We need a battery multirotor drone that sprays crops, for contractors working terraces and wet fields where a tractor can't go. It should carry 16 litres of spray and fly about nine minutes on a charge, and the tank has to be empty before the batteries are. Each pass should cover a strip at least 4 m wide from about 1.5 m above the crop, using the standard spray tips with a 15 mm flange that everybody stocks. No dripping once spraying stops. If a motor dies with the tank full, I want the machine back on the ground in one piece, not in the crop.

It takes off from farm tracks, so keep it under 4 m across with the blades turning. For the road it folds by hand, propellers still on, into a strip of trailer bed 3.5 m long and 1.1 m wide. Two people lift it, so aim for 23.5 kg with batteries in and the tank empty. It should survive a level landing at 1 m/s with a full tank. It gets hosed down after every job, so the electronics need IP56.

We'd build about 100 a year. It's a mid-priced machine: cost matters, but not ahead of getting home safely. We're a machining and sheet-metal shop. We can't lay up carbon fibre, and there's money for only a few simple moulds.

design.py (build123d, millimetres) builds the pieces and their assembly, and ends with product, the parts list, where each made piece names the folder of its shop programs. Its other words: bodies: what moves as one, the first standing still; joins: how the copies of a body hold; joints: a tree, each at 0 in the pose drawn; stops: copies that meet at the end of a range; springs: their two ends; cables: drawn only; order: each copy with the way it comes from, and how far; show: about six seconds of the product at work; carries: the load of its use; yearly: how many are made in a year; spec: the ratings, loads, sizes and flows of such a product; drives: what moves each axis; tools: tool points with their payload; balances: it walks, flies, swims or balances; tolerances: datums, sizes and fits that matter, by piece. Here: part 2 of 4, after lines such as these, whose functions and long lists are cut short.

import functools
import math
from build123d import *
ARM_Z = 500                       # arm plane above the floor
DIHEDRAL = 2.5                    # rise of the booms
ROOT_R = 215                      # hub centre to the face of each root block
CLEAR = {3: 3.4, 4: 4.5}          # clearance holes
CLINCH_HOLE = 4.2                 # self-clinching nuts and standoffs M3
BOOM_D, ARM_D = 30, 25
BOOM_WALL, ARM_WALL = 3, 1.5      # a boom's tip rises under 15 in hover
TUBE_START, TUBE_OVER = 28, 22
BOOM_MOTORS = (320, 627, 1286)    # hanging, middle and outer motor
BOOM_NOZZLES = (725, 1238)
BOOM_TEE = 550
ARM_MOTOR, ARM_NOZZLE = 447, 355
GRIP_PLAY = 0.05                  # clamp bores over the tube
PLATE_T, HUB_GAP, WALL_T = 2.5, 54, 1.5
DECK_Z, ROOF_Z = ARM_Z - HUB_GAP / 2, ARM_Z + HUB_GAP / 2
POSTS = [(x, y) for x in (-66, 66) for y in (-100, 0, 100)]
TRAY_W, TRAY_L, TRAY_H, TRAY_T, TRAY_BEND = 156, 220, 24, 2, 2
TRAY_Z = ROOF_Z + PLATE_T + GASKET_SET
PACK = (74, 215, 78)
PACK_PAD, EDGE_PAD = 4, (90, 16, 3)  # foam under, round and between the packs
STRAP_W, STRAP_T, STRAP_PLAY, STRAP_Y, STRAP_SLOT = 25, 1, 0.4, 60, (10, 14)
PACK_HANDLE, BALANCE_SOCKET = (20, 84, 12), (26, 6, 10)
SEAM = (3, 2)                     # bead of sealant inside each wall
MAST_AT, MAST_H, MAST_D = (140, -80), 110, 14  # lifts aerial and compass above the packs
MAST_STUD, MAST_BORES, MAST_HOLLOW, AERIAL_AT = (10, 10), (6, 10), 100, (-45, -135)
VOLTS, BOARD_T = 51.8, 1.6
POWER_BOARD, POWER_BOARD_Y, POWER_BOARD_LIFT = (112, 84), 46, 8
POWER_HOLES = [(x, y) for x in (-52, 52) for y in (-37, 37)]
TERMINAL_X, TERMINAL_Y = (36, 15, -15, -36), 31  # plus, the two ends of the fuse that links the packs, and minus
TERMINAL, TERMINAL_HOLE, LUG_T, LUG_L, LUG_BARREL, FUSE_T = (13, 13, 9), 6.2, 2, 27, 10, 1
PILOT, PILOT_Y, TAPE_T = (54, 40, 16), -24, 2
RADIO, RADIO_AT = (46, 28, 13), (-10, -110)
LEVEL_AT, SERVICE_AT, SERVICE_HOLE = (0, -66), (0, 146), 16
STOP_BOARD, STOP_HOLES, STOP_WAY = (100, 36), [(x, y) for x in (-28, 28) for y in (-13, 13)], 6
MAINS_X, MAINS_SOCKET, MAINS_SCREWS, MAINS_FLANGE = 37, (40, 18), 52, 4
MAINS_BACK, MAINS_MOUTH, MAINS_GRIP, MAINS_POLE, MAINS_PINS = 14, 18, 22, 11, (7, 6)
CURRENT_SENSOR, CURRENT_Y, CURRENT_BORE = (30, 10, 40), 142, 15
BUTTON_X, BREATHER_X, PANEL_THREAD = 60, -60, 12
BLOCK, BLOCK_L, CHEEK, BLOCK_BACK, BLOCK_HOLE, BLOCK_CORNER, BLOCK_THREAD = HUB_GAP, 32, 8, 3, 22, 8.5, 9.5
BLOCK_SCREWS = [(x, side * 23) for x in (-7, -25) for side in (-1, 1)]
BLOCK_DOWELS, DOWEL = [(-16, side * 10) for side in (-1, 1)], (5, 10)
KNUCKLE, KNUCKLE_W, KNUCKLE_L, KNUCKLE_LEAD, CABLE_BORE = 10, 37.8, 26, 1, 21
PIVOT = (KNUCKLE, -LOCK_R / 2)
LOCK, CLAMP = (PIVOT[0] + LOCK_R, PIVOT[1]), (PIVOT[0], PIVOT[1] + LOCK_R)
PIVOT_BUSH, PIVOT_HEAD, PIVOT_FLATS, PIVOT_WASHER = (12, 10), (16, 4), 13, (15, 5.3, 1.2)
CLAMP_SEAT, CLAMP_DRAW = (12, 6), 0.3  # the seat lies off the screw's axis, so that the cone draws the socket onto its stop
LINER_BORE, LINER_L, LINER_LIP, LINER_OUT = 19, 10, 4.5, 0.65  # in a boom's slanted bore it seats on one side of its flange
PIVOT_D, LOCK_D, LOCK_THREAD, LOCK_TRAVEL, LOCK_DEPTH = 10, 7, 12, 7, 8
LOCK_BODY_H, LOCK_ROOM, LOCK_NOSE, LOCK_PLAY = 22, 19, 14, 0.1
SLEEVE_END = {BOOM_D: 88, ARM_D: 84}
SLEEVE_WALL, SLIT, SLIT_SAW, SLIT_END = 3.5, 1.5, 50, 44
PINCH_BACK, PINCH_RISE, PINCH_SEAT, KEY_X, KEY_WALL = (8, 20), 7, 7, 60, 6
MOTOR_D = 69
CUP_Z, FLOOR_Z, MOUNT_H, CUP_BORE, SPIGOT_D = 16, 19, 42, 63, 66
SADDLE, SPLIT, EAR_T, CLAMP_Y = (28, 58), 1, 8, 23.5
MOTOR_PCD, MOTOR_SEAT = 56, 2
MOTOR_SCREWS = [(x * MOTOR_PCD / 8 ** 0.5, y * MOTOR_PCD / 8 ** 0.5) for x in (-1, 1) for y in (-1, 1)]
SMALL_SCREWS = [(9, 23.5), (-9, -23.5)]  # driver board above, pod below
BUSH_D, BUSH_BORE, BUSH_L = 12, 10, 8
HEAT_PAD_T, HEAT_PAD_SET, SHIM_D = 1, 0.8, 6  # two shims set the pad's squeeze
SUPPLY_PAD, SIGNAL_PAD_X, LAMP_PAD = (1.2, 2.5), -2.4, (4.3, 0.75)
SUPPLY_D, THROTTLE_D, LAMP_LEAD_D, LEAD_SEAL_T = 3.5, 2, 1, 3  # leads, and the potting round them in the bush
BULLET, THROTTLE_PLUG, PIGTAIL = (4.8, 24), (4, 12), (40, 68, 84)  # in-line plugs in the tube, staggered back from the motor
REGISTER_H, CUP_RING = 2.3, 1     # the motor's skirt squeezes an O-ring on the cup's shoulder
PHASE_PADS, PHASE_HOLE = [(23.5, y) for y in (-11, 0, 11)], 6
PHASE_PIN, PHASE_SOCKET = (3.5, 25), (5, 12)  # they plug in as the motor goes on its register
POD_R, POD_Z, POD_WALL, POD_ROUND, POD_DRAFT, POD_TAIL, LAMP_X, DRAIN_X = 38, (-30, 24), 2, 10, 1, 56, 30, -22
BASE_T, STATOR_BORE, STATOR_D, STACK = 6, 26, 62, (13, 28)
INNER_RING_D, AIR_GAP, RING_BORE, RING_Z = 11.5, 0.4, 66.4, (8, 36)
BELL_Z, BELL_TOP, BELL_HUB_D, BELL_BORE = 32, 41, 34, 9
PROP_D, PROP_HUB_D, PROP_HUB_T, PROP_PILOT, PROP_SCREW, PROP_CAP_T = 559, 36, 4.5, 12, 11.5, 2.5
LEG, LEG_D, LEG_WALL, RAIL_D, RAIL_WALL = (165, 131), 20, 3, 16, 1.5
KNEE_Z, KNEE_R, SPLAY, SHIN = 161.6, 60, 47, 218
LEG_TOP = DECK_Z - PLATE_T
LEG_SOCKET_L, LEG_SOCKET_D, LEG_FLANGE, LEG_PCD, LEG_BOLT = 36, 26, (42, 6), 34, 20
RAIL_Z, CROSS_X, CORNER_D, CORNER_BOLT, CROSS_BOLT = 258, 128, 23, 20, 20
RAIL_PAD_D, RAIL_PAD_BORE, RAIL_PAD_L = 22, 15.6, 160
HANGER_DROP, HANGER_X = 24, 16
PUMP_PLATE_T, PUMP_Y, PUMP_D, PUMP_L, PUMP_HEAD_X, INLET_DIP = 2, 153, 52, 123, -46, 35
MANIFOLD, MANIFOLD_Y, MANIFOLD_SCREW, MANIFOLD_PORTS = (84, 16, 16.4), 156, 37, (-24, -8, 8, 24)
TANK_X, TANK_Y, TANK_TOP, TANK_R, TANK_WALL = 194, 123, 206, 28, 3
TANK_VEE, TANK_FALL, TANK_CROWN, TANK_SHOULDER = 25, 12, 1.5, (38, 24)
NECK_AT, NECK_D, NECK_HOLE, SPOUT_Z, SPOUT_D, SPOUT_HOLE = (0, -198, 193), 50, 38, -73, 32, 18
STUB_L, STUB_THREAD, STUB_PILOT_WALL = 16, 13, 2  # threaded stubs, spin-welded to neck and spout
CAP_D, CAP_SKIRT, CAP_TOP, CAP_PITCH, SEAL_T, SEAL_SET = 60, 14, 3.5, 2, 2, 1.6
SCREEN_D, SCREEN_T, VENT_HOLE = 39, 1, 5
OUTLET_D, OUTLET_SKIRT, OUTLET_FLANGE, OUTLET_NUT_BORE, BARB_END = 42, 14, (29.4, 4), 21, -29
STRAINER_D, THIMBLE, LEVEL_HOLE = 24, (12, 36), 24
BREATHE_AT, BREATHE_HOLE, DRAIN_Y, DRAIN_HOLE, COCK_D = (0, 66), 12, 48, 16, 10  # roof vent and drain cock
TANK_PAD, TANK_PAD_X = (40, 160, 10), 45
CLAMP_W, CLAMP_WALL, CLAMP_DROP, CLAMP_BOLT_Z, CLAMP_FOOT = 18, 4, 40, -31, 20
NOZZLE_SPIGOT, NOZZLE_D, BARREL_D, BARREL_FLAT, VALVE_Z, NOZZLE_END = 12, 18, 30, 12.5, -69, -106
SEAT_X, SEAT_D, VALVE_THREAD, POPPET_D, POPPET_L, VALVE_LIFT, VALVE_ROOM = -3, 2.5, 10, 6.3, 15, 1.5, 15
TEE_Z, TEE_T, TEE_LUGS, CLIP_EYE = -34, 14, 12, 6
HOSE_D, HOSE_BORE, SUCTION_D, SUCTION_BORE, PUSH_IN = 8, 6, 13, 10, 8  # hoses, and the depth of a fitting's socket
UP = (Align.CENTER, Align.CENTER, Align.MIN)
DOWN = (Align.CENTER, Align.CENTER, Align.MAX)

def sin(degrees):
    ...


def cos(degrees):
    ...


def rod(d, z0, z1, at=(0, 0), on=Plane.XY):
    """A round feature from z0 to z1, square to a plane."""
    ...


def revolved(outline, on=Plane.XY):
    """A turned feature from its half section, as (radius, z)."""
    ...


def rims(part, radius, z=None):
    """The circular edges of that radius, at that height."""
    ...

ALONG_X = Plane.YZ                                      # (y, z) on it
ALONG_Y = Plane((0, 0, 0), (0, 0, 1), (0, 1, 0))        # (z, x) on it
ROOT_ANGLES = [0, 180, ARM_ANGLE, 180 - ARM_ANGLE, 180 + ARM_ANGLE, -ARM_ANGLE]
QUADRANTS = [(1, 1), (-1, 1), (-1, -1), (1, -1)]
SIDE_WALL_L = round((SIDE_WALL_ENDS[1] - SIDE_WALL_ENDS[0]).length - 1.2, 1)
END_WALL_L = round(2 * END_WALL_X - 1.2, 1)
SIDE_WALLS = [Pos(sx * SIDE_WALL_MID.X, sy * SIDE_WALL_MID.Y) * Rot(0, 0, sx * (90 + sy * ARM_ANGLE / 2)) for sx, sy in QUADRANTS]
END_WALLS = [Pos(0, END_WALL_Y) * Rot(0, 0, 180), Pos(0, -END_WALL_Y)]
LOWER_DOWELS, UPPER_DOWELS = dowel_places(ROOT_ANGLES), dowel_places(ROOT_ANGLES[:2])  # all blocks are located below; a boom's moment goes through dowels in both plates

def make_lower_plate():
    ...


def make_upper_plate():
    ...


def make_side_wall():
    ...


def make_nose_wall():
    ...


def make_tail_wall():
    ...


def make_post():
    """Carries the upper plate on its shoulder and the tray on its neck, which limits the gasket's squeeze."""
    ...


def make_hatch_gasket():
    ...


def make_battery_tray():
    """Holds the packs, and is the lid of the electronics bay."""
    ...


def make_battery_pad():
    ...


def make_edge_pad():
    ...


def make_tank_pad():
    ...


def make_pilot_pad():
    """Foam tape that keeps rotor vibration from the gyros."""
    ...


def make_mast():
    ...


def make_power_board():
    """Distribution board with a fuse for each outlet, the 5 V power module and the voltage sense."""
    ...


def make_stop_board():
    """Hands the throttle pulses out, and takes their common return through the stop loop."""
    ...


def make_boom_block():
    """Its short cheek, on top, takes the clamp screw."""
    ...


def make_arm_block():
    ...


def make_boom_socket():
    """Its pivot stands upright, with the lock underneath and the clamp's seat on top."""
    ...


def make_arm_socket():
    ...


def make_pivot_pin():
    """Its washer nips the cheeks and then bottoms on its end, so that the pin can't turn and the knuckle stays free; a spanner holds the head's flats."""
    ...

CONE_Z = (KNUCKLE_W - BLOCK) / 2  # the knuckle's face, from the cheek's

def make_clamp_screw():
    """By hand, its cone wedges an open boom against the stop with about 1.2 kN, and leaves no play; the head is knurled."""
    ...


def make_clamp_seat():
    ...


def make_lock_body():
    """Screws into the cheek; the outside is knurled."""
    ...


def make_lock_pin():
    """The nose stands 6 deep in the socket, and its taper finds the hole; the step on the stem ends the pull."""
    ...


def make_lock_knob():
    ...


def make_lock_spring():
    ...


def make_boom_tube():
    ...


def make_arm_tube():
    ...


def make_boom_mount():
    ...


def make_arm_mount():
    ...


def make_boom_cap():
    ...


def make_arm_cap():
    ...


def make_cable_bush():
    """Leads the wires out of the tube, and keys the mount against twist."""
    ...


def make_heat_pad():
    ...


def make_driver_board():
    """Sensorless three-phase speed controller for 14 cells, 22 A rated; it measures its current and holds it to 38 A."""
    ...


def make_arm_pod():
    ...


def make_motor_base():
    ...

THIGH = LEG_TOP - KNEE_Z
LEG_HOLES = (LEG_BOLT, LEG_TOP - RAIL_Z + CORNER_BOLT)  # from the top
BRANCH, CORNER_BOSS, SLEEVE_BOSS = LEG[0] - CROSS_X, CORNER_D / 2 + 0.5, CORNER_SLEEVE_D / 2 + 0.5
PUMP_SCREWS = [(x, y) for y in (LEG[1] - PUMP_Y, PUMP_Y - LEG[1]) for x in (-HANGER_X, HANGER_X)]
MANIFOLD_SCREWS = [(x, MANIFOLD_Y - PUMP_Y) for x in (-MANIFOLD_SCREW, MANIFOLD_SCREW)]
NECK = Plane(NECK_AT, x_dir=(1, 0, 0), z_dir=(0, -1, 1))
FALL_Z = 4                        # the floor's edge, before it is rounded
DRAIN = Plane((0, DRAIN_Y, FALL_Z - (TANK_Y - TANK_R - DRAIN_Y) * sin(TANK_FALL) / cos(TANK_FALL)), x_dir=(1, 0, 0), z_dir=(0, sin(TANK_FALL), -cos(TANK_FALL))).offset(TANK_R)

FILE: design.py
@functools.cache
def tank_body(wall):
    """The tank's outside (wall 0) or its room: a crowned box with a vee bottom, rounded all over, a filler neck and a spout."""
    x, y, top = TANK_X - TANK_R, TANK_Y - TANK_R, TANK_TOP - TANK_R
    slope = sin(TANK_VEE) / cos(TANK_VEE)
    keel = (TANK_R + RAIL_PAD_D / 2 - 0.4) / cos(TANK_VEE) - CROSS_X * slope  # the vee lies on the rail pads
    shoulder = x - TANK_SHOULDER[0]
    half = [(x, keel + x * slope), (x, top - TANK_SHOULDER[1]), (shoulder, top - shoulder * sin(TANK_CROWN))]
    with BuildPart() as body:
        with BuildSketch(Plane.XZ):
            Polygon((0, keel), *half, (0, top), *[(-u, v) for u, v in half[::-1]], align=None)
        extrude(amount=y + 5, both=True)
        for sx, sy in QUADRANTS:
            split(bisect_by=Plane((0, sy * y, 0), z_dir=(sx * sin(TANK_CROWN), sy * cos(TANK_CROWN), 0)), keep=Keep.BOTTOM)
        for sy in (-1, 1):
            split(bisect_by=Plane((0, sy * y, FALL_Z), z_dir=(0, sy * sin(TANK_FALL), -cos(TANK_FALL))), keep=Keep.BOTTOM)
        offset(amount=TANK_R - wall)
        with Locations(NECK.offset(-STUB_L - wall)):
            Cylinder(NECK_D / 2 - wall, 150 - STUB_L, align=DOWN)
        fillet(body.edges(Select.NEW), 5 + wall)
        with Locations((0, 0, SPOUT_Z + STUB_L + wall)):
            Cylinder(SPOUT_D / 2 - wall, 35, align=UP)
        fillet(body.edges(Select.NEW), 3 + wall)
        fillet(rims(body, NECK_D / 2 - wall, NECK.offset(-STUB_L - wall).origin.Z) + rims(body, SPOUT_D / 2 - wall, SPOUT_Z + STUB_L + wall), 1.5)
    return body.part


def make_tank():
    """16 litres to the lip of the filler; the air above the neck leaves by the roof vent."""
    with BuildPart() as tank:
        add(tank_body(0))
        add(tank_body(TANK_WALL), mode=Mode.SUBTRACT)
        add([rod(NECK_HOLE, -STUB_L - 6, 0, on=NECK), rod(SPOUT_HOLE, SPOUT_Z, SPOUT_Z + STUB_L + 6), rod(LEVEL_HOLE, TANK_TOP - 8, TANK_TOP + 1, LEVEL_AT)], mode=Mode.SUBTRACT)
        add([rod(BREATHE_HOLE, TANK_TOP - 8, TANK_TOP + 1, BREATHE_AT), rod(DRAIN_HOLE, -8, 1, on=DRAIN)], mode=Mode.SUBTRACT)
    return tank.part


def weld_stub(d, hole):
    """From its sealing face down: the thread, the face that is welded, and a pilot in the tank's hole."""
    with BuildPart() as stub:
        add([rod(d, -STUB_L, 0), rod(hole - 0.1, -STUB_L - TANK_WALL, 0)])
        chamfer(rims(stub, d / 2, 0), 1.3)
        Hole(hole / 2 - STUB_PILOT_WALL)
    return stub.part


def make_filler_stub():
    """The screen's flange lies sunk in its mouth, so that the seal bears on the stub itself."""
    with BuildPart() as stub:
        add(weld_stub(NECK_D, NECK_HOLE))
        add(rod(SCREEN_D + 0.4, -SCREEN_T, 0), mode=Mode.SUBTRACT)
    return stub.part


def make_spout_stub():
    return weld_stub(SPOUT_D, SPOUT_HOLE)


def make_filler_cap():
    """Knurled, with a hole for the vent valve; the seal snaps into the thread's relief."""
    with BuildPart() as cap:
        add(rod(CAP_D, -CAP_SKIRT, CAP_TOP))
        chamfer(rims(cap, CAP_D / 2, CAP_TOP), 1.5)
        add([rod(NECK_D, -CAP_SKIRT, 0), rod(NECK_D + 1.5, -5, 0), rod(VENT_HOLE, 0, CAP_TOP)], mode=Mode.SUBTRACT)
    return cap.part


def flat_seal(outside, bore):
    with BuildPart() as seal:
        add(rod(outside, 0, SEAL_T))
        Hole(bore / 2)
    return seal.part


def make_filler_seal():
    return flat_seal(NECK_D + 1.2, NECK_HOLE)


def make_outlet_seal():
    return flat_seal(OUTLET_FLANGE[0], SPOUT_HOLE)


def make_outlet():
    """A flanged barb for a 13 x 10 hose, with the strainer sunk in its face. It stays on the hose when the nut is undone."""
    r, t = OUTLET_FLANGE[0] / 2, OUTLET_FLANGE[1]
    with BuildPart() as outlet:
        add(revolved([(0, BARB_END), (4.7, BARB_END), (5.4, BARB_END + 5), (5.4, -11), (7.4, -9), (OUTLET_NUT_BORE / 2 - 0.3, -8), (OUTLET_NUT_BORE / 2 - 0.3, -t), (r, -t), (r, 0), (0, 0)]))
        add([rod(STRAINER_D + 0.2, -SCREEN_T, 0), rod(THIMBLE[0], -3, 0), rod(7, BARB_END, 0)], mode=Mode.SUBTRACT)
    return outlet.part


def make_outlet_nut():
    """A knurled union nut, opened by hand; it backs off over the hose's clamp."""
    floor = -OUTLET_FLANGE[1]
    with BuildPart() as nut:
        add(rod(OUTLET_D, floor - 4, OUTLET_SKIRT))
        chamfer(rims(nut, OUTLET_D / 2, floor - 4), 1.5)
        add([rod(SPOUT_D, floor, OUTLET_SKIRT), rod(SPOUT_D + 0.6, floor, 5), rod(OUTLET_NUT_BORE, floor - 4, floor)], mode=Mode.SUBTRACT)
    return nut.part


# ---------------------------------------------------------------- Nozzles
def slit_collar(d, drop, foot):
    """A ring on the tube with two lugs under it, which one screw draws shut."""
    with BuildPart() as collar:
        with BuildSketch(ALONG_X) as section:
            Circle(d / 2 + CLAMP_WALL)
            Rectangle(foot, drop, align=(Align.CENTER, Align.MAX))
            fillet([v for v in section.vertices() if abs(abs(v.X) - foot / 2) < 0.01], 3)
            Circle(d / 2 + GRIP_PLAY, mode=Mode.SUBTRACT)
            Rectangle(SLIT, drop, align=(Align.CENTER, Align.MAX), mode=Mode.SUBTRACT)
        extrude(amount=CLAMP_W / 2, both=True)
    return collar.part


SPIGOT_L, SPIGOT_GRIP = 18, 5
SPIGOT_TOP = SPIGOT_L - CLAMP_DROP


def nozzle_clamp(d):
    """The lugs' ends grip the nozzle's spigot; above them its hole is relieved, so that the screw goes on to shut the ring."""
    hole = NOZZLE_SPIGOT + 0.3
    with BuildPart() as clamp:
        add(slit_collar(d, CLAMP_DROP, CLAMP_FOOT))
        add([rod(hole, -CLAMP_DROP, SPIGOT_TOP), rod(CLEAR[3], -d, d, (CLAMP_BOLT_Z, 0), ALONG_Y)], mode=Mode.SUBTRACT)
        with BuildSketch(Plane.XY.offset(SPIGOT_GRIP - CLAMP_DROP)):
            SlotCenterToCenter(SLIT, hole, rotation=90)
        extrude(amount=SPIGOT_L - SPIGOT_GRIP + 0.5, mode=Mode.SUBTRACT)
    return clamp.part


def make_boom_clamp():
    return nozzle_clamp(BOOM_D)


def make_arm_clamp():
    return nozzle_clamp(ARM_D)


def make_tee_clamp():
    with BuildPart() as clamp:
        add(slit_collar(BOOM_D, 12 - TEE_Z, TEE_LUGS))
        add(rod(CLEAR[3], -BOOM_D, BOOM_D, (TEE_Z, 0), ALONG_Y), mode=Mode.SUBTRACT)
    return clamp.part


BARREL = (VALVE_Z - 11, VALVE_Z + 11)
NOZZLE_THREAD_L, INLET_THREAD, INLET_DEPTH, RING_SEAT, VALVE_RELIEF = 9, 6, 5.5, (13.6, 1.2), 2.6


def make_nozzle_body():
    """The liquid enters at -x, lifts the poppet off its seat, and runs down the stem to the tip."""
    at = (0, VALVE_Z)
    with BuildPart() as body:
        add([rod(NOZZLE_SPIGOT, -CLAMP_DROP, SPIGOT_TOP), rod(NOZZLE_D, NOZZLE_END, -CLAMP_DROP), rod(BARREL_D, *BARREL)])
        chamfer(rims(body, BARREL_D / 2), 3)
        chamfer(rims(body, NOZZLE_D / 2, NOZZLE_END) + rims(body, NOZZLE_SPIGOT / 2, SPIGOT_TOP), 1)
        relief = NOZZLE_END + NOZZLE_THREAD_L
        add(rod(BARREL_D, relief, relief + 3) - rod(NOZZLE_D - 2.4, relief, relief + 3), mode=Mode.SUBTRACT)
        Box(2 * BARREL_FLAT, 2 * BARREL_D, -2 * NOZZLE_END, mode=Mode.INTERSECT)
        add([rod(VALVE_THREAD - 1, SEAT_X, BARREL_FLAT, at, ALONG_X), rod(VALVE_THREAD, BARREL_FLAT - 9, BARREL_FLAT, at, ALONG_X),
             rod(RING_SEAT[0], BARREL_FLAT - RING_SEAT[1], BARREL_FLAT, at, ALONG_X),
             rod(VALVE_THREAD + 0.6, BARREL_FLAT - VALVE_RELIEF, BARREL_FLAT, at, ALONG_X), rod(SEAT_D, -BARREL_FLAT, 0, at, ALONG_X),
             rod(INLET_THREAD, -BARREL_FLAT, INLET_DEPTH - BARREL_FLAT, at, ALONG_X), rod(INLET_THREAD - 1, -BARREL_FLAT, SEAT_X - 2, at, ALONG_X)], mode=Mode.SUBTRACT)
        add([rod(4, NOZZLE_END, VALVE_Z), rod(CLEAR[3], -BARREL_D, BARREL_D, (CLAMP_BOLT_Z, 0), ALONG_Y)], mode=Mode.SUBTRACT)
    return body.part


POPPET_BACK = SEAT_X + POPPET_L - BARREL_FLAT  # from the valve cap's shoulder
VALVE_CAP_H, VALVE_CAP_NOSE = 19, 7.5


def make_valve_cap():
    """Guides the poppet and backs its spring; the head is knurled."""
    with BuildPart() as cap:
        add([rod(22, 0, VALVE_CAP_H), rod(VALVE_THREAD, -VALVE_CAP_NOSE, 0)])
        chamfer(rims(cap, 11, VALVE_CAP_H), 2)
        chamfer(rims(cap, VALVE_THREAD / 2, -VALVE_CAP_NOSE), 0.6)
        add([rod(POPPET_D + 0.2, -VALVE_CAP_NOSE, POPPET_BACK + VALVE_LIFT), rod(5.3, 0, POPPET_BACK + VALVE_ROOM)], mode=Mode.SUBTRACT)
    return cap.part


def make_poppet():
    """Opens at 0.9 bar, so that the nozzle doesn't drip when the pump stops."""
    with BuildPart() as poppet:
        add(revolved([(0, 0), (2.25, 0), (2.25, 5), (POPPET_D / 2, 6), (POPPET_D / 2, POPPET_L), (0, POPPET_L)]))
    return poppet.part


TIP_FLANGE, TIP_NUT_SKIRT = (15, 2), 12
TIP_Z = NOZZLE_END - SEAL_SET - TIP_FLANGE[1]


def make_tip_seal():
    return flat_seal(TIP_FLANGE[0] + 0.6, 6)


def make_tip_nut():
    """Knurled; draws the flange of a standard 15 mm spray tip against its seal on the stem."""
    with BuildPart() as nut:
        add(rod(23, -3, TIP_NUT_SKIRT))
        chamfer(rims(nut, 11.5, -3), 1.5)
        add([rod(NOZZLE_D, 0, TIP_NUT_SKIRT), rod(NOZZLE_D + 0.4, 0, 3), rod(12, -3, 0)], mode=Mode.SUBTRACT)
    return nut.part


# ---------------------------------------------------------------- Bought parts
def make_cap_screw(d, length):
    head = {3: 5.5, 4: 7}[d]
    with BuildPart() as screw:
        add([rod(d, -length, 0), rod(head, 0, d)])
        with BuildSketch(Plane.XY.offset(d)):
            RegularPolygon({3: 1.25, 4: 1.5}[d], 6, major_radius=False)
        extrude(amount=-0.55 * d, mode=Mode.SUBTRACT)
    return screw.part


def make_button_screw(d, length):
    r, h = 0.95 * d, 0.55 * d
    with BuildPart() as screw:
        add(revolved([(0, -length), (d / 2, -length), (d / 2, 0), (r, 0), (r, 0.15 * h), (0.8 * r, 0.6 * h), (0.42 * r, h), (0, h)]))
        with BuildSketch(Plane.XY.offset(h)):
            RegularPolygon(0.31 * d, 6, major_radius=False)
        extrude(amount=-0.6 * h, mode=Mode.SUBTRACT)
    return screw.part


def make_nut(d, flats, height, collar=0):
    with BuildPart() as nut:
        with BuildSketch():
            RegularPolygon(flats / 2, 6, major_radius=False)
        extrude(amount=height)
        if collar:
            add(rod(0.92 * flats, 0, height + collar))
        Hole(d / 2)
    return nut.part


def make_dowel():
    with BuildPart() as dowel:
        add(rod(DOWEL[0], 0, DOWEL[1]))
        chamfer(rims(dowel, DOWEL[0] / 2), 0.5)
    return dowel.part


def make_clinch_nut():
    with BuildPart() as nut:
        add([rod(6.3, 0, 1.5), rod(CLINCH_HOLE, -0.9, 0)])
        Hole(1.5)
    return nut.part


def make_ring(outside, bore, height):
    with BuildPart() as ring:
        add(rod(outside, 0, height))
        Hole(bore / 2)
    return ring.part


def make_stator():
    """Laminated stack with its 24 coils."""
    with BuildPart() as stator:
        with BuildSketch(Plane.XY.offset(STACK[0])):
            Circle(STATOR_D / 2)
            with PolarLocations(STATOR_D / 2 - 6, 24, 7.5):
                Rectangle(14, 1.2, mode=Mode.SUBTRACT)
            Circle(STATOR_BORE / 2, mode=Mode.SUBTRACT)
        extrude(amount=STACK[1] - STACK[0])
        for z, way in zip(STACK, (-1, 1)):
            with BuildSketch(Plane.XY.offset(z)):
                with PolarLocations(24.5, 24):
                    Rectangle(9, 3.8)
            extrude(amount=3 * way)
    return stator.part


def make_magnet_ring():
    """Steel flux ring with its 28 magnets."""
    with BuildPart() as ring:
        add(rod(MOTOR_D, *RING_Z))
        Hole(RING_BORE / 2)
        with BuildSketch(Plane.XY.offset(STACK[0])):
            with PolarLocations(STATOR_D / 2 + AIR_GAP + 1.1, 28):
                Rectangle(2.2, 5.6)
        extrude(amount=STACK[1] - STACK[0])
    return ring.part


def make_case(size, corner=4):
    with BuildPart() as case:
        with BuildSketch():
            RectangleRounded(*size[:2], corner)
        extrude(amount=size[2])
        fillet(case.faces().sort_by(Axis.Z)[-1].edges(), corner / 2)
    return case.part


PACK_TOP = TRAY_T + PACK_PAD + PACK[2]


def make_battery():
    """Each pack lifts out by its own webbing handle, and has a socket for the charger's balance and thermistor lead."""
    wide, long, high = PACK_HANDLE
    with BuildPart() as pack:
        add(make_case(PACK, 6))
        with BuildSketch(ALONG_X):
            with Locations((0, PACK[2])):
                RectangleRounded(long, 2 * high, 8)
                RectangleRounded(long - 3, 2 * high - 3, 6.5, mode=Mode.SUBTRACT)
        extrude(amount=wide / 2, both=True)
        with Locations((0, PACK[1] / 2, PACK[2] / 2)):
            Box(*BALANCE_SOCKET, mode=Mode.SUBTRACT)
    return pack.part


def make_strap():
    """Over both packs, through the tray's slots and back on itself."""
    bar = (TRAY_W / 2 + TRAY_T / 2, (STRAP_SLOT[1] + TRAY_H) / 2)
    with BuildPart() as strap:
        with BuildSketch(Plane.XZ):
            RectangleRounded(TRAY_W - STRAP_PLAY, 2 * (PACK_TOP + STRAP_T), 3 + STRAP_T)
            RectangleRounded(TRAY_W - STRAP_PLAY - 2 * STRAP_T, 2 * PACK_TOP, 3, mode=Mode.SUBTRACT)
            with Locations((0, TRAY_H)):
                Rectangle(4 * PACK[0], 4 * PACK_TOP, align=(Align.CENTER, Align.MAX), mode=Mode.SUBTRACT)
            with Locations(bar, (-bar[0], bar[1])):
                Rectangle(TRAY_T + STRAP_PLAY + 2 * STRAP_T, TRAY_H - STRAP_SLOT[1] + 2 * STRAP_T)
                Rectangle(TRAY_T + STRAP_PLAY, TRAY_H - STRAP_SLOT[1], mode=Mode.SUBTRACT)
        extrude(amount=STRAP_W / 2, both=True)
    return strap.part


def make_plug(hole, bore, flange, depth):
    """A push-in rubber grommet or tube plug."""
    with BuildPart() as plug:
        add([rod(flange, 0, 2), rod(hole + 0.3, -depth, 0)])
        Hole(bore / 2)
    return plug.part


FOOT_D, FOOT_END = 26, 8


def make_foot():
    with BuildPart() as foot:
        add(rod(FOOT_D, -FOOT_END, 22))
        fillet(rims(foot, FOOT_D / 2, -FOOT_END), 5)
        add(rod(LEG_D - 0.4, 0, 22), mode=Mode.SUBTRACT)
    return foot.part


def make_satellite_receiver():
    with BuildPart() as dome:
        add(rod(36, 0, 22))
        fillet(rims(dome, 18, 22), 14)
    return dome.part


def make_aerial():
    with BuildPart() as aerial:
        add(revolved([(0, -8), (3, -8), (3, 0), (5, 0), (5, 20), (3.5, 26), (2.5, 84), (0, 85)]))
    return aerial.part


def make_button():
    with BuildPart() as button:
        add([rod(PANEL_THREAD, -16, 0), rod(15, 0, 2), rod(9, 0, 4)])
    return button.part


def make_hub_breather():
    """Its membrane passes air for the barometer, and no water."""
    with BuildPart() as breather:
        add([rod(PANEL_THREAD, -8, 0), rod(17, 0, 6)])
        chamfer(rims(breather, 8.5, 6), 1.5)
        add([rod(6, -8, 4), rod(2, -9, 9, (0, 2.5), ALONG_X)], mode=Mode.SUBTRACT)
    return breather.part


def wall_seam(wall, length):
    """A bead inside a wall, on both plates and up to the block at each end."""
    with BuildPart() as seam:
        with BuildSketch():
            Rectangle(length + 6, HUB_GAP)
            Rectangle(length - 2 * SEAM[0], HUB_GAP - 2 * SEAM[0], mode=Mode.SUBTRACT)
        extrude(amount=-SEAM[1])
        with Locations(*[(wall * WALL_UP).inverse() * root for root in ROOTS]):
            Box(BLOCK_L, BLOCK, 2 * BLOCK, align=(Align.MAX, Align.CENTER, Align.CENTER), mode=Mode.SUBTRACT)
    return seam.part


def make_side_seam():
    return wall_seam(SIDE_WALLS[0], SIDE_WALL_L)


def make_end_seam():
    return wall_seam(END_WALLS[0], END_WALL_L)


MAINS_POLES = list(zip((-MAINS_POLE, MAINS_POLE), MAINS_PINS))


def make_battery_socket():
    """The aircraft's half: two pins that differ, sunk in a shroud. It is screwed on from outside, and comes out with its leads."""
    with BuildPart() as socket:
        with BuildSketch(Plane.XY.offset(-MAINS_BACK)):
            RectangleRounded(*MAINS_SOCKET, 4)
        extrude(amount=MAINS_BACK + MAINS_MOUTH)
        with BuildSketch():
            RectangleRounded(MAINS_SCREWS + 10, MAINS_SOCKET[1] + 6, 4)
            with GridLocations(MAINS_SCREWS, 0, 2, 1):
                Circle(CLEAR[3] / 2, mode=Mode.SUBTRACT)
        extrude(amount=MAINS_FLANGE)
        with BuildSketch(Plane.XY.offset(MAINS_FLANGE)):
            RectangleRounded(MAINS_SOCKET[0] - 3, MAINS_SOCKET[1] - 3, 2.5)
        extrude(amount=MAINS_MOUTH, mode=Mode.SUBTRACT)
        add([rod(d + 0.02, 0, MAINS_MOUTH - 3, (x, 0)) for x, d in MAINS_POLES])
    return socket.part


def make_battery_plug():
    """The pack's half, which is always live: its contacts are sleeves, deep in the insulator."""
    with BuildPart() as plug:
        with BuildSketch():
            RectangleRounded(*MAINS_SOCKET, 4)
        extrude(amount=MAINS_GRIP)
        with BuildSketch():
            RectangleRounded(MAINS_SOCKET[0] - 3.4, MAINS_SOCKET[1] - 3.4, 2.5)
        extrude(amount=MAINS_FLANGE + 0.5 - MAINS_MOUTH)
        add([rod(d, -MAINS_MOUTH, 0, (x, 0)) for x, d in MAINS_POLES], mode=Mode.SUBTRACT)
    return plug.part


def make_battery_terminal():
    with BuildPart() as terminal:
        Box(*TERMINAL, align=UP)
        Hole(3)
    return terminal.part


def make_battery_lug():
    with BuildPart() as lug:
        with BuildSketch():
            Circle(TERMINAL[0] / 2)
            Rectangle(LUG_BARREL - 2, LUG_L / 2, align=(Align.CENTER, Align.MIN))
            Circle(3.2, mode=Mode.SUBTRACT)
        extrude(amount=LUG_T)
        add(rod(LUG_BARREL, LUG_L / 2 - 1, LUG_L, (LUG_T + 2, 0), ALONG_Y))
    return lug.part


def make_battery_fuse():
    with BuildPart() as fuse:
        with BuildSketch():
            RectangleRounded(2 * TERMINAL_X[1] + 12, 12, 2)
            with GridLocations(2 * TERMINAL_X[1], 0, 2, 1):
                Circle(3.2, mode=Mode.SUBTRACT)
        extrude(amount=FUSE_T)
        Box(16, 12, 8)
    return fuse.part


def make_current_sensor():
    with BuildPart() as sensor:
        Box(*CURRENT_SENSOR, align=UP)
        add(rod(CURRENT_BORE, -CURRENT_SENSOR[1], CURRENT_SENSOR[1], (HUB_GAP / 2, 0), ALONG_Y), mode=Mode.SUBTRACT)
    return sensor.part


def make_fold_liner():
    """A bell mouth in the knuckle's bore, over which the leads slide as the limb folds."""
    r = LINER_BORE / 2
    with BuildPart() as liner:
        add([rod(CABLE_BORE + 0.06, -LINER_L, 0), rod(LINER_BORE + 2 * LINER_LIP + 1, 0, LINER_LIP + 0.2)])
        Hole(r)
        fillet(rims(liner, r, LINER_LIP + 0.2), LINER_LIP)
    return liner.part


def make_phase_pin():
    d, length = PHASE_PIN
    with BuildPart() as pin:
        add([rod(d, -length, 0), rod(d + 1.5, 0, 1)])
        chamfer(rims(pin, d / 2, -length), 1)
    return pin.part


def make_lead_seal(lamp=False):
    """Potting round the leads, poured through the bush onto the board's underside; it shuts the cup off from the tube."""
    with BuildPart() as seal:
        add(rod(BUSH_BORE, -LEAD_SEAL_T, HEAT_PAD_SET))
        with Locations(*[(SUPPLY_PAD[0], side * SUPPLY_PAD[1]) for side in (-1, 1)]):
            Hole(SUPPLY_D / 2)
        with Locations((SIGNAL_PAD_X, 0)):
            Hole(THROTTLE_D / 2)
        if lamp:
            with Locations(*[(LAMP_PAD[0], side * LAMP_PAD[1]) for side in (-1, 1)]):
                Hole(LAMP_LEAD_D / 2)
    return seal.part


def make_o_ring(bore, cord):
    with BuildPart() as ring:
        Torus((bore + cord) / 2, cord / 2)
    return ring.part


def make_range_finder():
    with BuildPart() as radar:
        with BuildSketch():
            RectangleRounded(46, 36, 6)
        extrude(amount=-24)
        fillet(radar.faces().sort_by(Axis.Z)[0].edges(), 5)
        add([rod(4, -10, 0, (x, 0)) for x in (-HANGER_X, HANGER_X)], mode=Mode.SUBTRACT)
    return radar.part


PUMP_AXIS = Plane((0, 0, -PUMP_D / 2 - 2), (0, 1, 0), (1, 0, 0))
PUMP_INLET = Plane((PUMP_HEAD_X, 0, PUMP_AXIS.origin.Z), (1, 0, 0), (0, -cos(INLET_DIP), -sin(INLET_DIP))).offset(28)
BARB_L, LINK_HOSE_L, CLAMP_BACK = 14, 28, 7  # CLAMP_BACK: an ear clamp's middle, from the barb's shoulder


def make_pump():
    """Diaphragm head at -x with barbs of 10.5 in and 6.5 out, motor and controller at +x, foot on top."""
    with BuildPart() as pump:
        add([rod(PUMP_D, -PUMP_L / 2, -28, on=PUMP_AXIS), rod(PUMP_D - 6, -28, PUMP_L / 2, on=PUMP_AXIS)])
        chamfer(rims(pump, PUMP_D / 2) + rims(pump, PUMP_D / 2 - 3)[-1:], 1.5)
        with BuildSketch():
            RectangleRounded(50, 60, 6)
        extrude(amount=-10)
        add([rod(18, -20, 0, on=PUMP_INLET), rod(10.5, 0, BARB_L, on=PUMP_INLET), rod(6.5, -PUMP_L / 2 - 12, -PUMP_L / 2, on=PUMP_AXIS)])
        add([rod(4, -10, 0, at) for at in PUMP_SCREWS] + [rod(7, -6, BARB_L, on=PUMP_INLET), rod(4.5, -PUMP_L / 2 - 12, 6 - PUMP_L / 2, on=PUMP_AXIS)], mode=Mode.SUBTRACT)
        add([rod(30.6, -5.1, 35.1, on=PUMP_AXIS), rod(6.06, -25, PUMP_L, on=PUMP_AXIS)], mode=Mode.SUBTRACT)
    return pump.part


def make_pump_shaft():
    with BuildPart() as shaft:
        add([rod(30, -5, 35, on=PUMP_AXIS), rod(6, -24, PUMP_L / 2 - 2, on=PUMP_AXIS)])
    return shaft.part


FLOW_METER_L = 52


def make_flow_meter():
    with BuildPart() as meter:
        add([rod(10.5, 0, FLOW_METER_L), rod(24, BARB_L, FLOW_METER_L - BARB_L)])
        chamfer(rims(meter, 12), 2)
        Hole(3.5)
    return meter.part


MANIFOLD_TOP, MANIFOLD_INLET = MANIFOLD[2] + 8, 16


def make_manifold():
    with BuildPart() as manifold:
        Box(*MANIFOLD, align=UP)
        add([rod(13, 0, MANIFOLD_TOP, (x, 0)) for x in MANIFOLD_PORTS] + [rod(13, 0, MANIFOLD_INLET, (MANIFOLD[2] / 2, 0), ALONG_Y)])
        add([rod(HOSE_BORE, 9, MANIFOLD_TOP, (x, 0)) for x in MANIFOLD_PORTS] + [rod(HOSE_BORE, 0, MANIFOLD_INLET, (MANIFOLD[2] / 2, 0), ALONG_Y)], mode=Mode.SUBTRACT)
        add([rod(HOSE_D, MANIFOLD_TOP - PUSH_IN, MANIFOLD_TOP, (x, 0)) for x in MANIFOLD_PORTS], mode=Mode.SUBTRACT)
        add(rod(HOSE_D, MANIFOLD_INLET - PUSH_IN, MANIFOLD_INLET, (MANIFOLD[2] / 2, 0), ALONG_Y), mode=Mode.SUBTRACT)
        add(rod(7, MANIFOLD_PORTS[0] - 4, MANIFOLD_PORTS[-1] + 4, (0, MANIFOLD[2] / 2), ALONG_X), mode=Mode.SUBTRACT)
        add([rod(CLEAR[3], 0, MANIFOLD[2], (x, 0)) for x, _ in MANIFOLD_SCREWS], mode=Mode.SUBTRACT)
    return manifold.part

def make_hose_tee():
    """A Y with its inlet at -x and a screw hole through its middle."""
    with BuildPart() as tee:
        with BuildSketch(Plane.XZ):
            Polygon((-18, -7), (-4, -14), (18, -14), (18, 14), (-4, 14), (-18, 7), align=None)
        extrude(amount=TEE_T / 2, both=True)
        with BuildSketch(Plane.XZ):
            Polygon((-18, -3), (-13, -3), (-4, -10), (18, -10), (18, -4), (-3, -4), (-7, 0), (-3, 4), (18, 4), (18, 10), (-4, 10), (-13, 3), (-18, 3), align=None)
        extrude(amount=2.5, both=True, mode=Mode.SUBTRACT)
        add([rod(HOSE_D, end * 18, end * (18 - PUSH_IN), (0, z), ALONG_X) for end, z in ((-1, 0), (1, -7), (1, 7))], mode=Mode.SUBTRACT)
        add(rod(CLEAR[3], -TEE_T, TEE_T, on=ALONG_Y), mode=Mode.SUBTRACT)
    return tee.part


def make_hose_clip(d):
    with BuildPart() as clip:
        with BuildSketch(ALONG_X):
            Circle(d / 2 + 1.5)
            with Locations((d / 2 + CLIP_EYE, 0)):
                Circle(HOSE_D / 2 + 1.7)
                Circle(HOSE_D / 2 + 0.3, mode=Mode.SUBTRACT)
            Circle(d / 2, mode=Mode.SUBTRACT)
        extrude(amount=3, both=True)
    return clip.part


ELBOW_Z, ELBOW_L = 10, 17


def make_hose_fitting():
    with BuildPart() as elbow:
        with BuildSketch():
            RegularPolygon(5.5, 6, major_radius=False)
        extrude(amount=3.5)
        add([rod(INLET_THREAD, -4, 0), rod(10, 0, ELBOW_Z + 5), rod(12, -ELBOW_L, 5.5, (0, ELBOW_Z), ALONG_X)])
        add([rod(3, -4, ELBOW_Z), rod(HOSE_BORE, -ELBOW_L, 3, (0, ELBOW_Z), ALONG_X), rod(HOSE_D, -ELBOW_L, PUSH_IN - ELBOW_L, (0, ELBOW_Z), ALONG_X)], mode=Mode.SUBTRACT)
    return elbow.part


def make_spray_tip():
    with BuildPart() as tip:
        add(revolved([(2, TIP_FLANGE[1]), (TIP_FLANGE[0] / 2, TIP_FLANGE[1]), (TIP_FLANGE[0] / 2, 0), (5.8, 0), (5.8, -9), (4, -12), (0.5, -12), (0.5, -10), (2, -8)]))
        with Locations((0, 0, -12)):
            Box(12, 1.2, 2.4, mode=Mode.SUBTRACT)
    return tip.part


def make_fill_screen():
    with BuildPart() as screen:
        add(revolved([(0, -40), (15, -40), (16.7, 0), (SCREEN_D / 2, 0), (SCREEN_D / 2, SCREEN_T), (15.7, SCREEN_T), (14, -39), (0, -39)]))
        with PolarLocations(9, 6):
            Hole(3.5)
    return screen.part


def make_vent_valve():
    r = VENT_HOLE / 2 + 0.15
    with BuildPart() as valve:
        add(revolved([(1, 1.5), (4.5, 1.5), (4.5, 0), (r, 0), (r, -CAP_TOP), (r + 0.4, -CAP_TOP), (1.5, -11), (1, -11)]))
    return valve.part


def make_strainer():
    d, high = THIMBLE
    with BuildPart() as strainer:
        add([rod(STRAINER_D, 0, SCREEN_T), rod(d, 0, high)])
        add(rod(d - 1, 0, high - 0.5), mode=Mode.SUBTRACT)
        with Locations((0, 0, 4)):
            with PolarLocations(d / 2, 6):
                Box(3, 3.5, high - 7, align=UP, mode=Mode.SUBTRACT)
    return strainer.part


def make_roof_vent():
    with BuildPart() as vent:
        add([rod(BREATHE_HOLE + 8, 0, 2.5), rod(BREATHE_HOLE + 0.3, -16, 0)])
        Hole(3)
    return vent.part


COCK_Z, TAP_D = 14, 9


def make_drain_cock():
    """Its stem stands in a rubber bung, and its barb takes a drain hose."""
    with BuildPart() as cock:
        add([rod(COCK_D, -6, 36), rod(16, 2, 2 * COCK_Z - 2)])
        Hole(3)
        add(rod(TAP_D + 0.1, -6, 8, (0, COCK_Z), ALONG_X), mode=Mode.SUBTRACT)
    return cock.part


def make_drain_tap():
    with BuildPart() as tap:
        add(rod(TAP_D, -5.95, 10, (0, COCK_Z), ALONG_X))
        with Locations((13, 0, COCK_Z)):
            Box(8, 22, 3)
        add(rod(6, -TAP_D, TAP_D, (COCK_Z, 0), ALONG_Y), mode=Mode.SUBTRACT)
    return tap.part


def make_level_sensor():
    """A float on a rod with reed contacts, which hangs in a rubber bung."""
    with BuildPart() as sensor:
        add([rod(8, -225, 2.5), rod(22, -218, -196)])
    return sensor.part


def make_lamp():
    with BuildPart() as lamp:
        add([rod(5.8, 0, 1), rod(5, 0, 8.6)])
        fillet(rims(lamp, 2.5, 8.6), 2.4)
        Box(0.5, 3, 4, align=DOWN)
    return lamp.part


def hose(d, bore, corners):
    with BuildPart() as tube:
        with BuildLine():
            FilletPolyline(*corners, radius=3 * d)
        with BuildSketch(Plane(corners[0], z_dir=Vector(corners[1]) - Vector(corners[0]))):
            Circle(d / 2)
            Circle(bore / 2, mode=Mode.SUBTRACT)
        sweep()
    return tube.part


def make_suction_hose():
    """From the outlet's barb to the flow meter's."""
    meter = [(METER * Pos(0, 0, FLOW_METER_L + z)).position - OUTLET.position for z in (23, 1 - BARB_L)]
    return hose(SUCTION_D, SUCTION_BORE, [(0, 0, BARB_END + 17), (0, 0, BARB_END - 70), *meter])


def make_pressure_hose():
    """From the pump's barb round to the manifold's inlet."""
    z, y = PUMP_AXIS.origin.Z, MANIFOLD_Y - PUMP_Y + MANIFOLD_INLET
    top = PUMP_PLATE_T + MANIFOLD[2] / 2
    return hose(HOSE_D, HOSE_BORE, [(-PUMP_L / 2 - 1, 0, z), (-104, 0, z), (-96, y + 26, top), (0, y + 26, top), (0, y - PUSH_IN, top)])


def make_ear_clamp(d):
    with BuildPart() as clamp:
        with BuildSketch():
            Circle(d / 2 + 0.5)
            Rectangle(d / 2 + 3, 4, align=(Align.MIN, Align.CENTER))
            Circle(d / 2 - 0.1, mode=Mode.SUBTRACT)
        extrude(amount=3, both=True)
    return clamp.part


# ---------------------------------------------------------------- Places
FLIP = Rot(180, 0, 0)
TO_X, TO_Y = Rot(0, 90, 0), Rot(-90, 0, 0)  # a piece's z along +x, along +y

LIMBS = ["right boom", "left boom", "right nose arm", "left nose arm", "left tail arm", "right tail arm"]
ROOTS = [Pos(0, 0, ARM_Z) * Rot(0, 0, a) * Pos(ROOT_R, 0, 0) for a in ROOT_ANGLES]
# The right boom folds toward the tail and the left toward the nose: both one way, they would bring the weight to the edge of the feet once the packs are off
JOINTS = [root * Rot(-90, 0, 0) for root in ROOTS[:2]] + ROOTS[2:]
TUBES = [root * Rot(0, -DIHEDRAL, 0) for root in ROOTS[:2]] + ROOTS[2:]
SLEEVES = [joint * Rot(0, 0, -DIHEDRAL) for joint in JOINTS[:2]] + JOINTS[2:]
TUBE_D = [BOOM_D] * 2 + [ARM_D] * 4
PIVOTS = [joint * Pos(PIVOT[0], -BLOCK / 2, PIVOT[1]) * TO_Y * FLIP for joint in JOINTS]  # a boom's pin hangs by its head
CLAMPS = [joint * Pos(CLAMP[0], -BLOCK / 2, CLAMP[1]) * TO_Y * FLIP for joint in JOINTS[:2]]
LOCKS = [joint * Pos(LOCK[0], BLOCK / 2, LOCK[1]) * TO_Y for joint in JOINTS]

# limb, station, 1 upright or -1 hanging, 1 anticlockwise from above or -1, the blades' bearing from +X
ROTORS = [(0, BOOM_MOTORS[0], -1, -1, 120), (0, BOOM_MOTORS[1], 1, -1, 29), (0, BOOM_MOTORS[2], 1, -1, 70),
          (1, BOOM_MOTORS[0], -1, 1, 59), (1, BOOM_MOTORS[1], 1, 1, 22), (1, BOOM_MOTORS[2], 1, 1, 40),
          (2, ARM_MOTOR, 1, 1, 110), (3, ARM_MOTOR, 1, -1, 70), (4, ARM_MOTOR, 1, -1, 28), (5, ARM_MOTOR, 1, 1, 71)]
MOUNTS = [TUBES[limb] * Pos(x, 0, 0) * Rot(90 - 90 * way, 0, 0) for limb, x, way, _, _ in ROTORS]
MOTORS = [mount * Pos(0, 0, MOUNT_H) for mount in MOUNTS]
BLADE_TURN = [way * (bearing - ROOT_ANGLES[limb]) for limb, _, way, _, bearing in ROTORS]
BELLS = [motor * Rot(0, 0, turn) for motor, turn in zip(MOTORS, BLADE_TURN)]
PROPS = [bell * Pos(0, 0, BELL_TOP + PROP_HUB_T / 2) * Rot(90 - 90 * rotor[2], 0, 0) for bell, rotor in zip(BELLS, ROTORS)]
TIPS = [2, 5, 6, 7, 8, 9]  # the rotor at the end of each limb
LANE = [-6, 6, 1.2] * 2 + [0] * 4  # the height of each rotor's leads in its tube


def in_tube(k, back, x, y):
    """A place on the lead that comes up at (x, y) in a rotor's mount, so far back along the tube."""
    limb, station, up, _, _ = ROTORS[k]
    return TUBES[limb] * Pos(station - back, y * up, LANE[k] - x * up) * TO_X


NOZZLE_SEATS = [(limb, x) for limb in (0, 1) for x in BOOM_NOZZLES] + [(4, ARM_NOZZLE), (5, ARM_NOZZLE)]
NOZZLES = [TUBES[limb] * Pos(x, 0, 0) for limb, x in NOZZLE_SEATS]
FANS = [nozzle * Pos(0, 0, TIP_Z) * Rot(0, 0, -ROOT_ANGLES[limb]) for nozzle, (limb, _) in zip(NOZZLES, NOZZLE_SEATS)]  # all across the line of flight
VALVES = [nozzle * Pos(0, 0, VALVE_Z) * TO_X for nozzle in NOZZLES]
HOSE_SIDE, HOSE_ROLL = {0: -1, 1: -1, 4: -1, 5: 1}, 20  # the side of each tube that its hose runs on: inside a boom's fold
CLIP_ROLL = {limb: 90 - side * (90 - HOSE_ROLL) for limb, side in HOSE_SIDE.items()}
TEES = [TUBES[limb] * Pos(BOOM_TEE, 0, TEE_Z) * Rot(-90 * HOSE_SIDE[limb], 0, 0) for limb in (0, 1)]
ELBOWS = [valve * Pos(0, 0, -BARREL_FLAT) * Rot(0, 0, -HOSE_ROLL * HOSE_SIDE[limb]) * FLIP for valve, (limb, _) in zip(VALVES, NOZZLE_SEATS)]

LEGS = [Pos(sx * LEG[0], sy * LEG[1], LEG_TOP) * Rot(0, 0, a) for (sx, sy), a in zip(QUADRANTS, range(45, 360, 90))]
FEET = [leg * Pos(0, 0, -THIGH) * Rot(0, -SPLAY, 0) * Pos(0, 0, -SHIN) for leg in LEGS]
CORNERS = [Pos(sx * LEG[0], sy * LEG[1], RAIL_Z) * Rot(0, 0, 90 - 90 * sx) for sx, sy in QUADRANTS]
RAIL_BOLTS = [Pos(sx * CROSS_X, sy * y, RAIL_Z) for sx, sy in QUADRANTS for y in (LEG[1], LEG[1] - CROSS_BOLT)]
LEG_BOLTS = [(leg * Pos(0, 0, -z) * TO_Y, half) for z, half in zip(LEG_HOLES, (LEG_SOCKET_D / 2, SLEEVE_BOSS)) for leg in LEGS]
CROSS_RAILS = [Pos(x, 0, RAIL_Z) * Rot(0, 0, 90) for x in (CROSS_X, -CROSS_X)]
HANGERS = [Pos(0, y, RAIL_Z) for y in (LEG[1], -LEG[1])]
PUMP = Pos(0, PUMP_Y, RAIL_Z - HANGER_DROP - PUMP_PLATE_T)
INLET = PUMP * PUMP_INLET.location
METER = INLET * Pos(0, 0, LINK_HOSE_L + 2 - BARB_L)
TANK = Pos(0, 0, RAIL_Z)
FILLER = TANK * NECK.location
OUTLET = TANK * Pos(0, 0, SPOUT_Z - SEAL_SET)
SUCTION_CLAMPS = [OUTLET * Pos(0, 0, BARB_END + 11), METER * Pos(0, 0, FLOW_METER_L - BARB_L + CLAMP_BACK), METER * Pos(0, 0, BARB_L - CLAMP_BACK), INLET * Pos(0, 0, CLAMP_BACK)]
WALL_UP = Pos(0, 0, ARM_Z) * Rot(90, 0, 0) * Pos(0, 0, -WALL_T / 2)
NOSE_PANEL, TAIL_PANEL = (wall * WALL_UP for wall in END_WALLS)
POWER = Pos(0, POWER_BOARD_Y, DECK_Z - PLATE_T + POWER_BOARD_LIFT)
STOP = Pos(*LEVEL_AT, DECK_Z - PLATE_T + POWER_BOARD_LIFT)
STANDOFFS = [POWER * Pos(*at, 0) for at in POWER_HOLES] + [STOP * Pos(*at, 0) for at in STOP_HOLES]
TERMINALS = [POWER * Pos(x, TERMINAL_Y, BOARD_T) for x in TERMINAL_X]
LUGS = [terminal * Pos(0, 0, TERMINAL[2]) for terminal in TERMINALS]
MAINS = [NOSE_PANEL * Pos(-side * MAINS_X, 0, WALL_T) for side in (1, -1)]
MAINS_BOLTS = [socket * Pos(side * MAINS_SCREWS / 2, 0, 0) for socket in MAINS for side in (-1, 1)]
COCK = TANK * DRAIN.location
TRAY = Pos(0, 0, TRAY_Z)
PACK_SPACERS = [TRAY * Rot(0, 0, 90) * Pos(0, -EDGE_PAD[2] / 2, z) * TO_Y for z in (TRAY_H, PACK_TOP - EDGE_PAD[1])]
MAST, AERIAL = Pos(*MAST_AT, ROOF_Z + PLATE_T), Pos(*AERIAL_AT, ROOF_Z + PLATE_T)
LAMP_LIMB = 2
LAMP = MOUNTS[TIPS[LAMP_LIMB]] * Pos(LAMP_X, 0, POD_Z[0] + POD_WALL + 1) * FLIP

if __name__ == "__main__":
    button_m3x8, button_m3x10 = (make_button_screw(3, length) for length in (8, 10))
    button_m4x8, button_m4x10, button_m4x30, button_m4x35, button_m4x40 = (make_button_screw(4, length) for length in (8, 10, 30, 35, 40))
    nut_m3, nut_m4 = make_nut(3, 5.5, 2.4, 1.6), make_nut(4, 7, 3.2, 1.8)
    arm_pod, panel_nut = make_arm_pod(), make_nut(PANEL_THREAD, 14, 2.5)

    def copies(piece, places):
        return [place * piece for place in places]

    assembly = Compound(children=[
        Pos(0, 0, DECK_Z - PLATE_T) * make_lower_plate(),  # Lower plate-1
        Pos(0, 0, ROOF_Z) * make_upper_plate(),  # Upper plate-1
        *copies(make_side_wall(), [wall * WALL_UP for wall in SIDE_WALLS]),  # Side wall
        NOSE_PANEL * make_nose_wall(),  # Nose wall-1
        TAIL_PANEL * make_tail_wall(),  # Tail wall-1
        *copies(make_side_seam(), [wall * WALL_UP for wall in SIDE_WALLS]),  # Side seam
        *copies(make_end_seam(), [NOSE_PANEL, TAIL_PANEL]),  # End seam
        *copies(make_post(), [Pos(*at, DECK_Z) for at in POSTS]),  # Post
        *copies(button_m3x8, [Pos(*at, DECK_Z - PLATE_T) * FLIP for at in POSTS] + [TRAY * Pos(*at, TRAY_T) for at in POSTS]),  # Post screw
        Pos(0, 0, ROOF_Z + PLATE_T) * make_hatch_gasket(),  # Hatch gasket-1
        TRAY * make_battery_tray(),  # Battery tray-1
        TRAY * Pos(0, 0, TRAY_T) * make_battery_pad(),  # Battery pad-1
        *copies(make_edge_pad(), [TRAY * Rot(0, 0, a) * Pos(0, -size / 2, TRAY_H - 1 - EDGE_PAD[1] / 2) * TO_Y for a, size in zip(range(0, 360, 90), (TRAY_L, TRAY_W) * 2)] + PACK_SPACERS),  # Edge pad
        *copies(make_battery(), [TRAY * Pos(side * (PACK[0] + EDGE_PAD[2]) / 2, 0, TRAY_T + PACK_PAD) for side in (1, -1)]),  # Battery
        *copies(make_strap(), [TRAY * Pos(0, y, 0) for y in (-STRAP_Y, STRAP_Y)]),  # Strap
        *copies(make_battery_socket(), MAINS),  # Battery socket
        *copies(make_clinch_nut(), [bolt * Pos(0, 0, -WALL_T) * FLIP for bolt in MAINS_BOLTS]),  # Socket nut
        *copies(button_m3x8, [bolt * Pos(0, 0, MAINS_FLANGE) for bolt in MAINS_BOLTS]),  # Socket screw
        *copies(make_battery_plug(), [socket * Pos(0, 0, MAINS_MOUTH) for socket in MAINS]),  # Battery plug
        TAIL_PANEL * Pos(BUTTON_X, 0, WALL_T) * make_button(),  # Arming button-1
        TAIL_PANEL * Pos(BUTTON_X, 0, 0) * FLIP * panel_nut,  # Button nut-1
        TAIL_PANEL * Pos(BREATHER_X, 0, WALL_T) * make_hub_breather(),  # Hub breather-1
        TAIL_PANEL * Pos(BREATHER_X, 0, 0) * FLIP * panel_nut,  # Breather nut-1
        *copies(make_ring(CLINCH_HOLE, 3, POWER_BOARD_LIFT), [place * Pos(0, 0, -POWER_BOARD_LIFT) for place in STANDOFFS]),  # Board standoff
        POWER * make_power_board(),  # Power board-1
        *copies(button_m3x8, [place * Pos(0, 0, BOARD_T) for place in STANDOFFS[:4]]),  # Power board screw
        *copies(make_battery_terminal(), TERMINALS),  # Battery terminal
        *copies(make_battery_lug(), LUGS),  # Battery lug
        POWER * Pos(0, TERMINAL_Y, BOARD_T + TERMINAL[2] + LUG_T) * make_battery_fuse(),  # Battery fuse-1
        *copies(make_button_screw(6, 10), [lug * Pos(0, 0, LUG_T + FUSE_T * (abs(x) == TERMINAL_X[1])) for lug, x in zip(LUGS, TERMINAL_X)]),  # Terminal screw
        Pos(MAINS_X + MAINS_POLE, CURRENT_Y, DECK_Z) * make_current_sensor(),  # Current sensor-1
        STOP * make_stop_board(),  # Stop board-1
        *copies(button_m3x8, [place * Pos(0, 0, BOARD_T) for place in STANDOFFS[4:]]),  # Stop board screw
        Pos(0, PILOT_Y, DECK_Z) * make_pilot_pad(),  # Pilot pad-1
        Pos(0, PILOT_Y, DECK_Z + TAPE_T) * make_case(PILOT),  # Flight controller-1
        Pos(*RADIO_AT, DECK_Z) * make_case(RADIO),  # Radio receiver-1
        MAST * make_mast(),  # Mast-1
        MAST * Pos(0, 0, -PLATE_T) * FLIP * make_nut(MAST_STUD[0], 16, 5),  # Mast nut-1
        MAST * Pos(0, 0, MAST_H) * make_satellite_receiver(),  # Satellite receiver-1
        AERIAL * make_aerial(),  # Aerial-1
        AERIAL * Pos(0, 0, -PLATE_T) * FLIP * make_nut(6, 10, 3.2),  # Aerial nut-1
        *copies(make_plug(SERVICE_HOLE, 12, 20, 3.5), [Pos(*at, DECK_Z) for at in (LEVEL_AT, SERVICE_AT)]),  # Deck grommet
        *copies(make_tank_pad(), [Pos(x, 0, LEG_TOP - TANK_PAD[2]) for x in (-TANK_PAD_X, TANK_PAD_X)]),  # Tank pad
        *copies(make_boom_block(), JOINTS[:2]),  # Boom block
        *copies(make_arm_block(), JOINTS[2:]),  # Arm block
        *copies(button_m4x10, [root * face * Pos(*at, HUB_GAP / 2 + PLATE_T) for face in (FLIP, Pos()) for root in ROOTS for at in BLOCK_SCREWS]),  # Block screw
        *copies(make_dowel(), [Pos(*at, DECK_Z - PLATE_T) for at in LOWER_DOWELS] + [Pos(*at, ROOF_Z + PLATE_T - DOWEL[1]) for at in UPPER_DOWELS]),  # Block dowel
        *copies(make_plug(BLOCK_HOLE, 19, 26, 4), [joint * Pos(-BLOCK_L, 0, 0) * TO_X * FLIP for joint in JOINTS]),  # Root grommet
        *copies(make_pivot_pin(), PIVOTS),  # Pivot pin
        *copies(make_ring(*PIVOT_WASHER), [pivot * Pos(0, 0, -BLOCK) * FLIP for pivot in PIVOTS]),  # Pivot washer
        *copies(make_button_screw(5, 12), [pivot * Pos(0, 0, -BLOCK - PIVOT_WASHER[2]) * FLIP for pivot in PIVOTS]),  # Pivot screw
        *copies(make_ring(PIVOT_BUSH[0] + 0.05, PIVOT_D, PIVOT_BUSH[1]), [joint * Pos(PIVOT[0], y, PIVOT[1]) * TO_Y for joint in JOINTS for y in (-KNUCKLE_W / 2, KNUCKLE_W / 2 - PIVOT_BUSH[1])]),  # Pivot bush
        *copies(make_clamp_screw(), CLAMPS),  # Clamp screw
        *copies(make_clamp_seat(), [clamp * Pos(CLAMP_DRAW, 0, CONE_Z) for clamp in CLAMPS]),  # Clamp seat
        *copies(make_fold_liner(), [sleeve * Pos(-LINER_OUT * (d == BOOM_D), 0, 0) * TO_X * FLIP for sleeve, d in zip(SLEEVES, TUBE_D)]),  # Fold liner
        *copies(make_lock_body(), LOCKS),  # Lock body
        *copies(make_lock_pin(), LOCKS),  # Lock pin
        *copies(make_lock_spring(), LOCKS),  # Lock spring
        *copies(make_lock_knob(), [lock * Pos(0, 0, LOCK_BODY_H) for lock in LOCKS]),  # Lock knob
        *copies(make_boom_socket(), JOINTS[:2]),  # Boom socket
        *copies(make_arm_socket(), JOINTS[2:]),  # Arm socket
        *copies(make_cap_screw(4, 16), [sleeve * Pos(SLEEVE_END[d] - back, PINCH_SEAT, d / 2 + PINCH_RISE) * TO_Y for sleeve, d in zip(SLEEVES, TUBE_D) for back in PINCH_BACK]),  # Pinch screw
        *copies(button_m4x8, [sleeve * Pos(KEY_X, 0, -d / 2 - KEY_WALL) * FLIP for sleeve, d in zip(SLEEVES, TUBE_D)]),  # Key screw
        *copies(make_boom_tube(), TUBES[:2]),  # Boom tube
        *copies(make_arm_tube(), TUBES[2:]),  # Arm tube
        *copies(make_plug(BOOM_D - 2 * BOOM_WALL, 4, BOOM_D, 8), [MOUNTS[k] * Pos(TUBE_OVER, 0, 0) * TO_X for k in TIPS[:2]]),  # Boom plug
        *copies(make_plug(ARM_D - 2 * ARM_WALL, 4, ARM_D, 8), [MOUNTS[k] * Pos(TUBE_OVER, 0, 0) * TO_X for k in TIPS[2:]]),  # Arm plug
        *copies(make_boom_mount(), MOUNTS[:6]),  # Boom mount
        *copies(make_arm_mount(), MOUNTS[6:]),  # Arm mount
        *copies(make_boom_cap(), MOUNTS[:6]),  # Boom cap
        *copies(make_arm_cap(), MOUNTS[6:]),  # Arm cap
        *copies(make_cap_screw(4, 20), [mount * Pos(0, y, -SPLIT - EAR_T) * FLIP for mount in MOUNTS for y in (-CLAMP_Y, CLAMP_Y)]),  # Saddle screw
        *copies(make_cable_bush(), [mount * Pos(0, 0, FLOOR_Z) for mount in MOUNTS]),  # Cable bush
        *copies(make_heat_pad(), [mount * Pos(0, 0, FLOOR_Z) for mount in MOUNTS]),  # Heat pad
        *copies(make_lead_seal(), [mount * Pos(0, 0, FLOOR_Z) for k, mount in enumerate(MOUNTS) if k != TIPS[LAMP_LIMB]]),  # Lead seal
        MOUNTS[TIPS[LAMP_LIMB]] * Pos(0, 0, FLOOR_Z) * make_lead_seal(True),  # Lamp lead seal-1
        *copies(make_ring(BULLET[0], SUPPLY_D, BULLET[1]), [in_tube(k, back, SUPPLY_PAD[0], pole * SUPPLY_PAD[1]) for k in range(len(ROTORS)) for back, pole in zip(PIGTAIL, (1, -1))]),  # Supply bullet
        *copies(make_ring(THROTTLE_PLUG[0], THROTTLE_D, THROTTLE_PLUG[1]), [in_tube(k, PIGTAIL[2], SIGNAL_PAD_X, 0) for k in range(len(ROTORS))]),  # Throttle plug
        *copies(make_o_ring(SPIGOT_D, CUP_RING), [motor * Pos(0, 0, 0.4 * CUP_RING - REGISTER_H) for motor in MOTORS]),  # Cup ring
        *copies(make_ring(SHIM_D, 3.2, HEAT_PAD_SET), [mount * Pos(*at, FLOOR_Z) for mount in MOUNTS for at in SMALL_SCREWS]),  # Driver shim
        *copies(make_driver_board(), [mount * Pos(0, 0, FLOOR_Z + HEAT_PAD_SET) for mount in MOUNTS]),  # Driver board
        *copies(button_m3x8, [mount * Pos(*at, FLOOR_Z + HEAT_PAD_SET + BOARD_T) for mount in MOUNTS for at in SMALL_SCREWS]),  # Driver screw
        *copies(make_motor_base(), MOTORS),  # Motor base
        *copies(make_cap_screw(4, 30), [mount * Pos(*at, CUP_Z + MOTOR_SEAT) * FLIP for mount in MOUNTS for at in MOTOR_SCREWS]),  # Motor screw
        *copies(make_plug(PHASE_HOLE, PHASE_PIN[0] - 0.3, PHASE_HOLE + 2, BASE_T), [motor * Pos(*at, BASE_T) for motor in MOTORS for at in PHASE_PADS]),  # Phase grommet
        *copies(make_phase_pin(), [motor * Pos(*at, BASE_T + 2) for motor in MOTORS for at in PHASE_PADS]),  # Phase pin
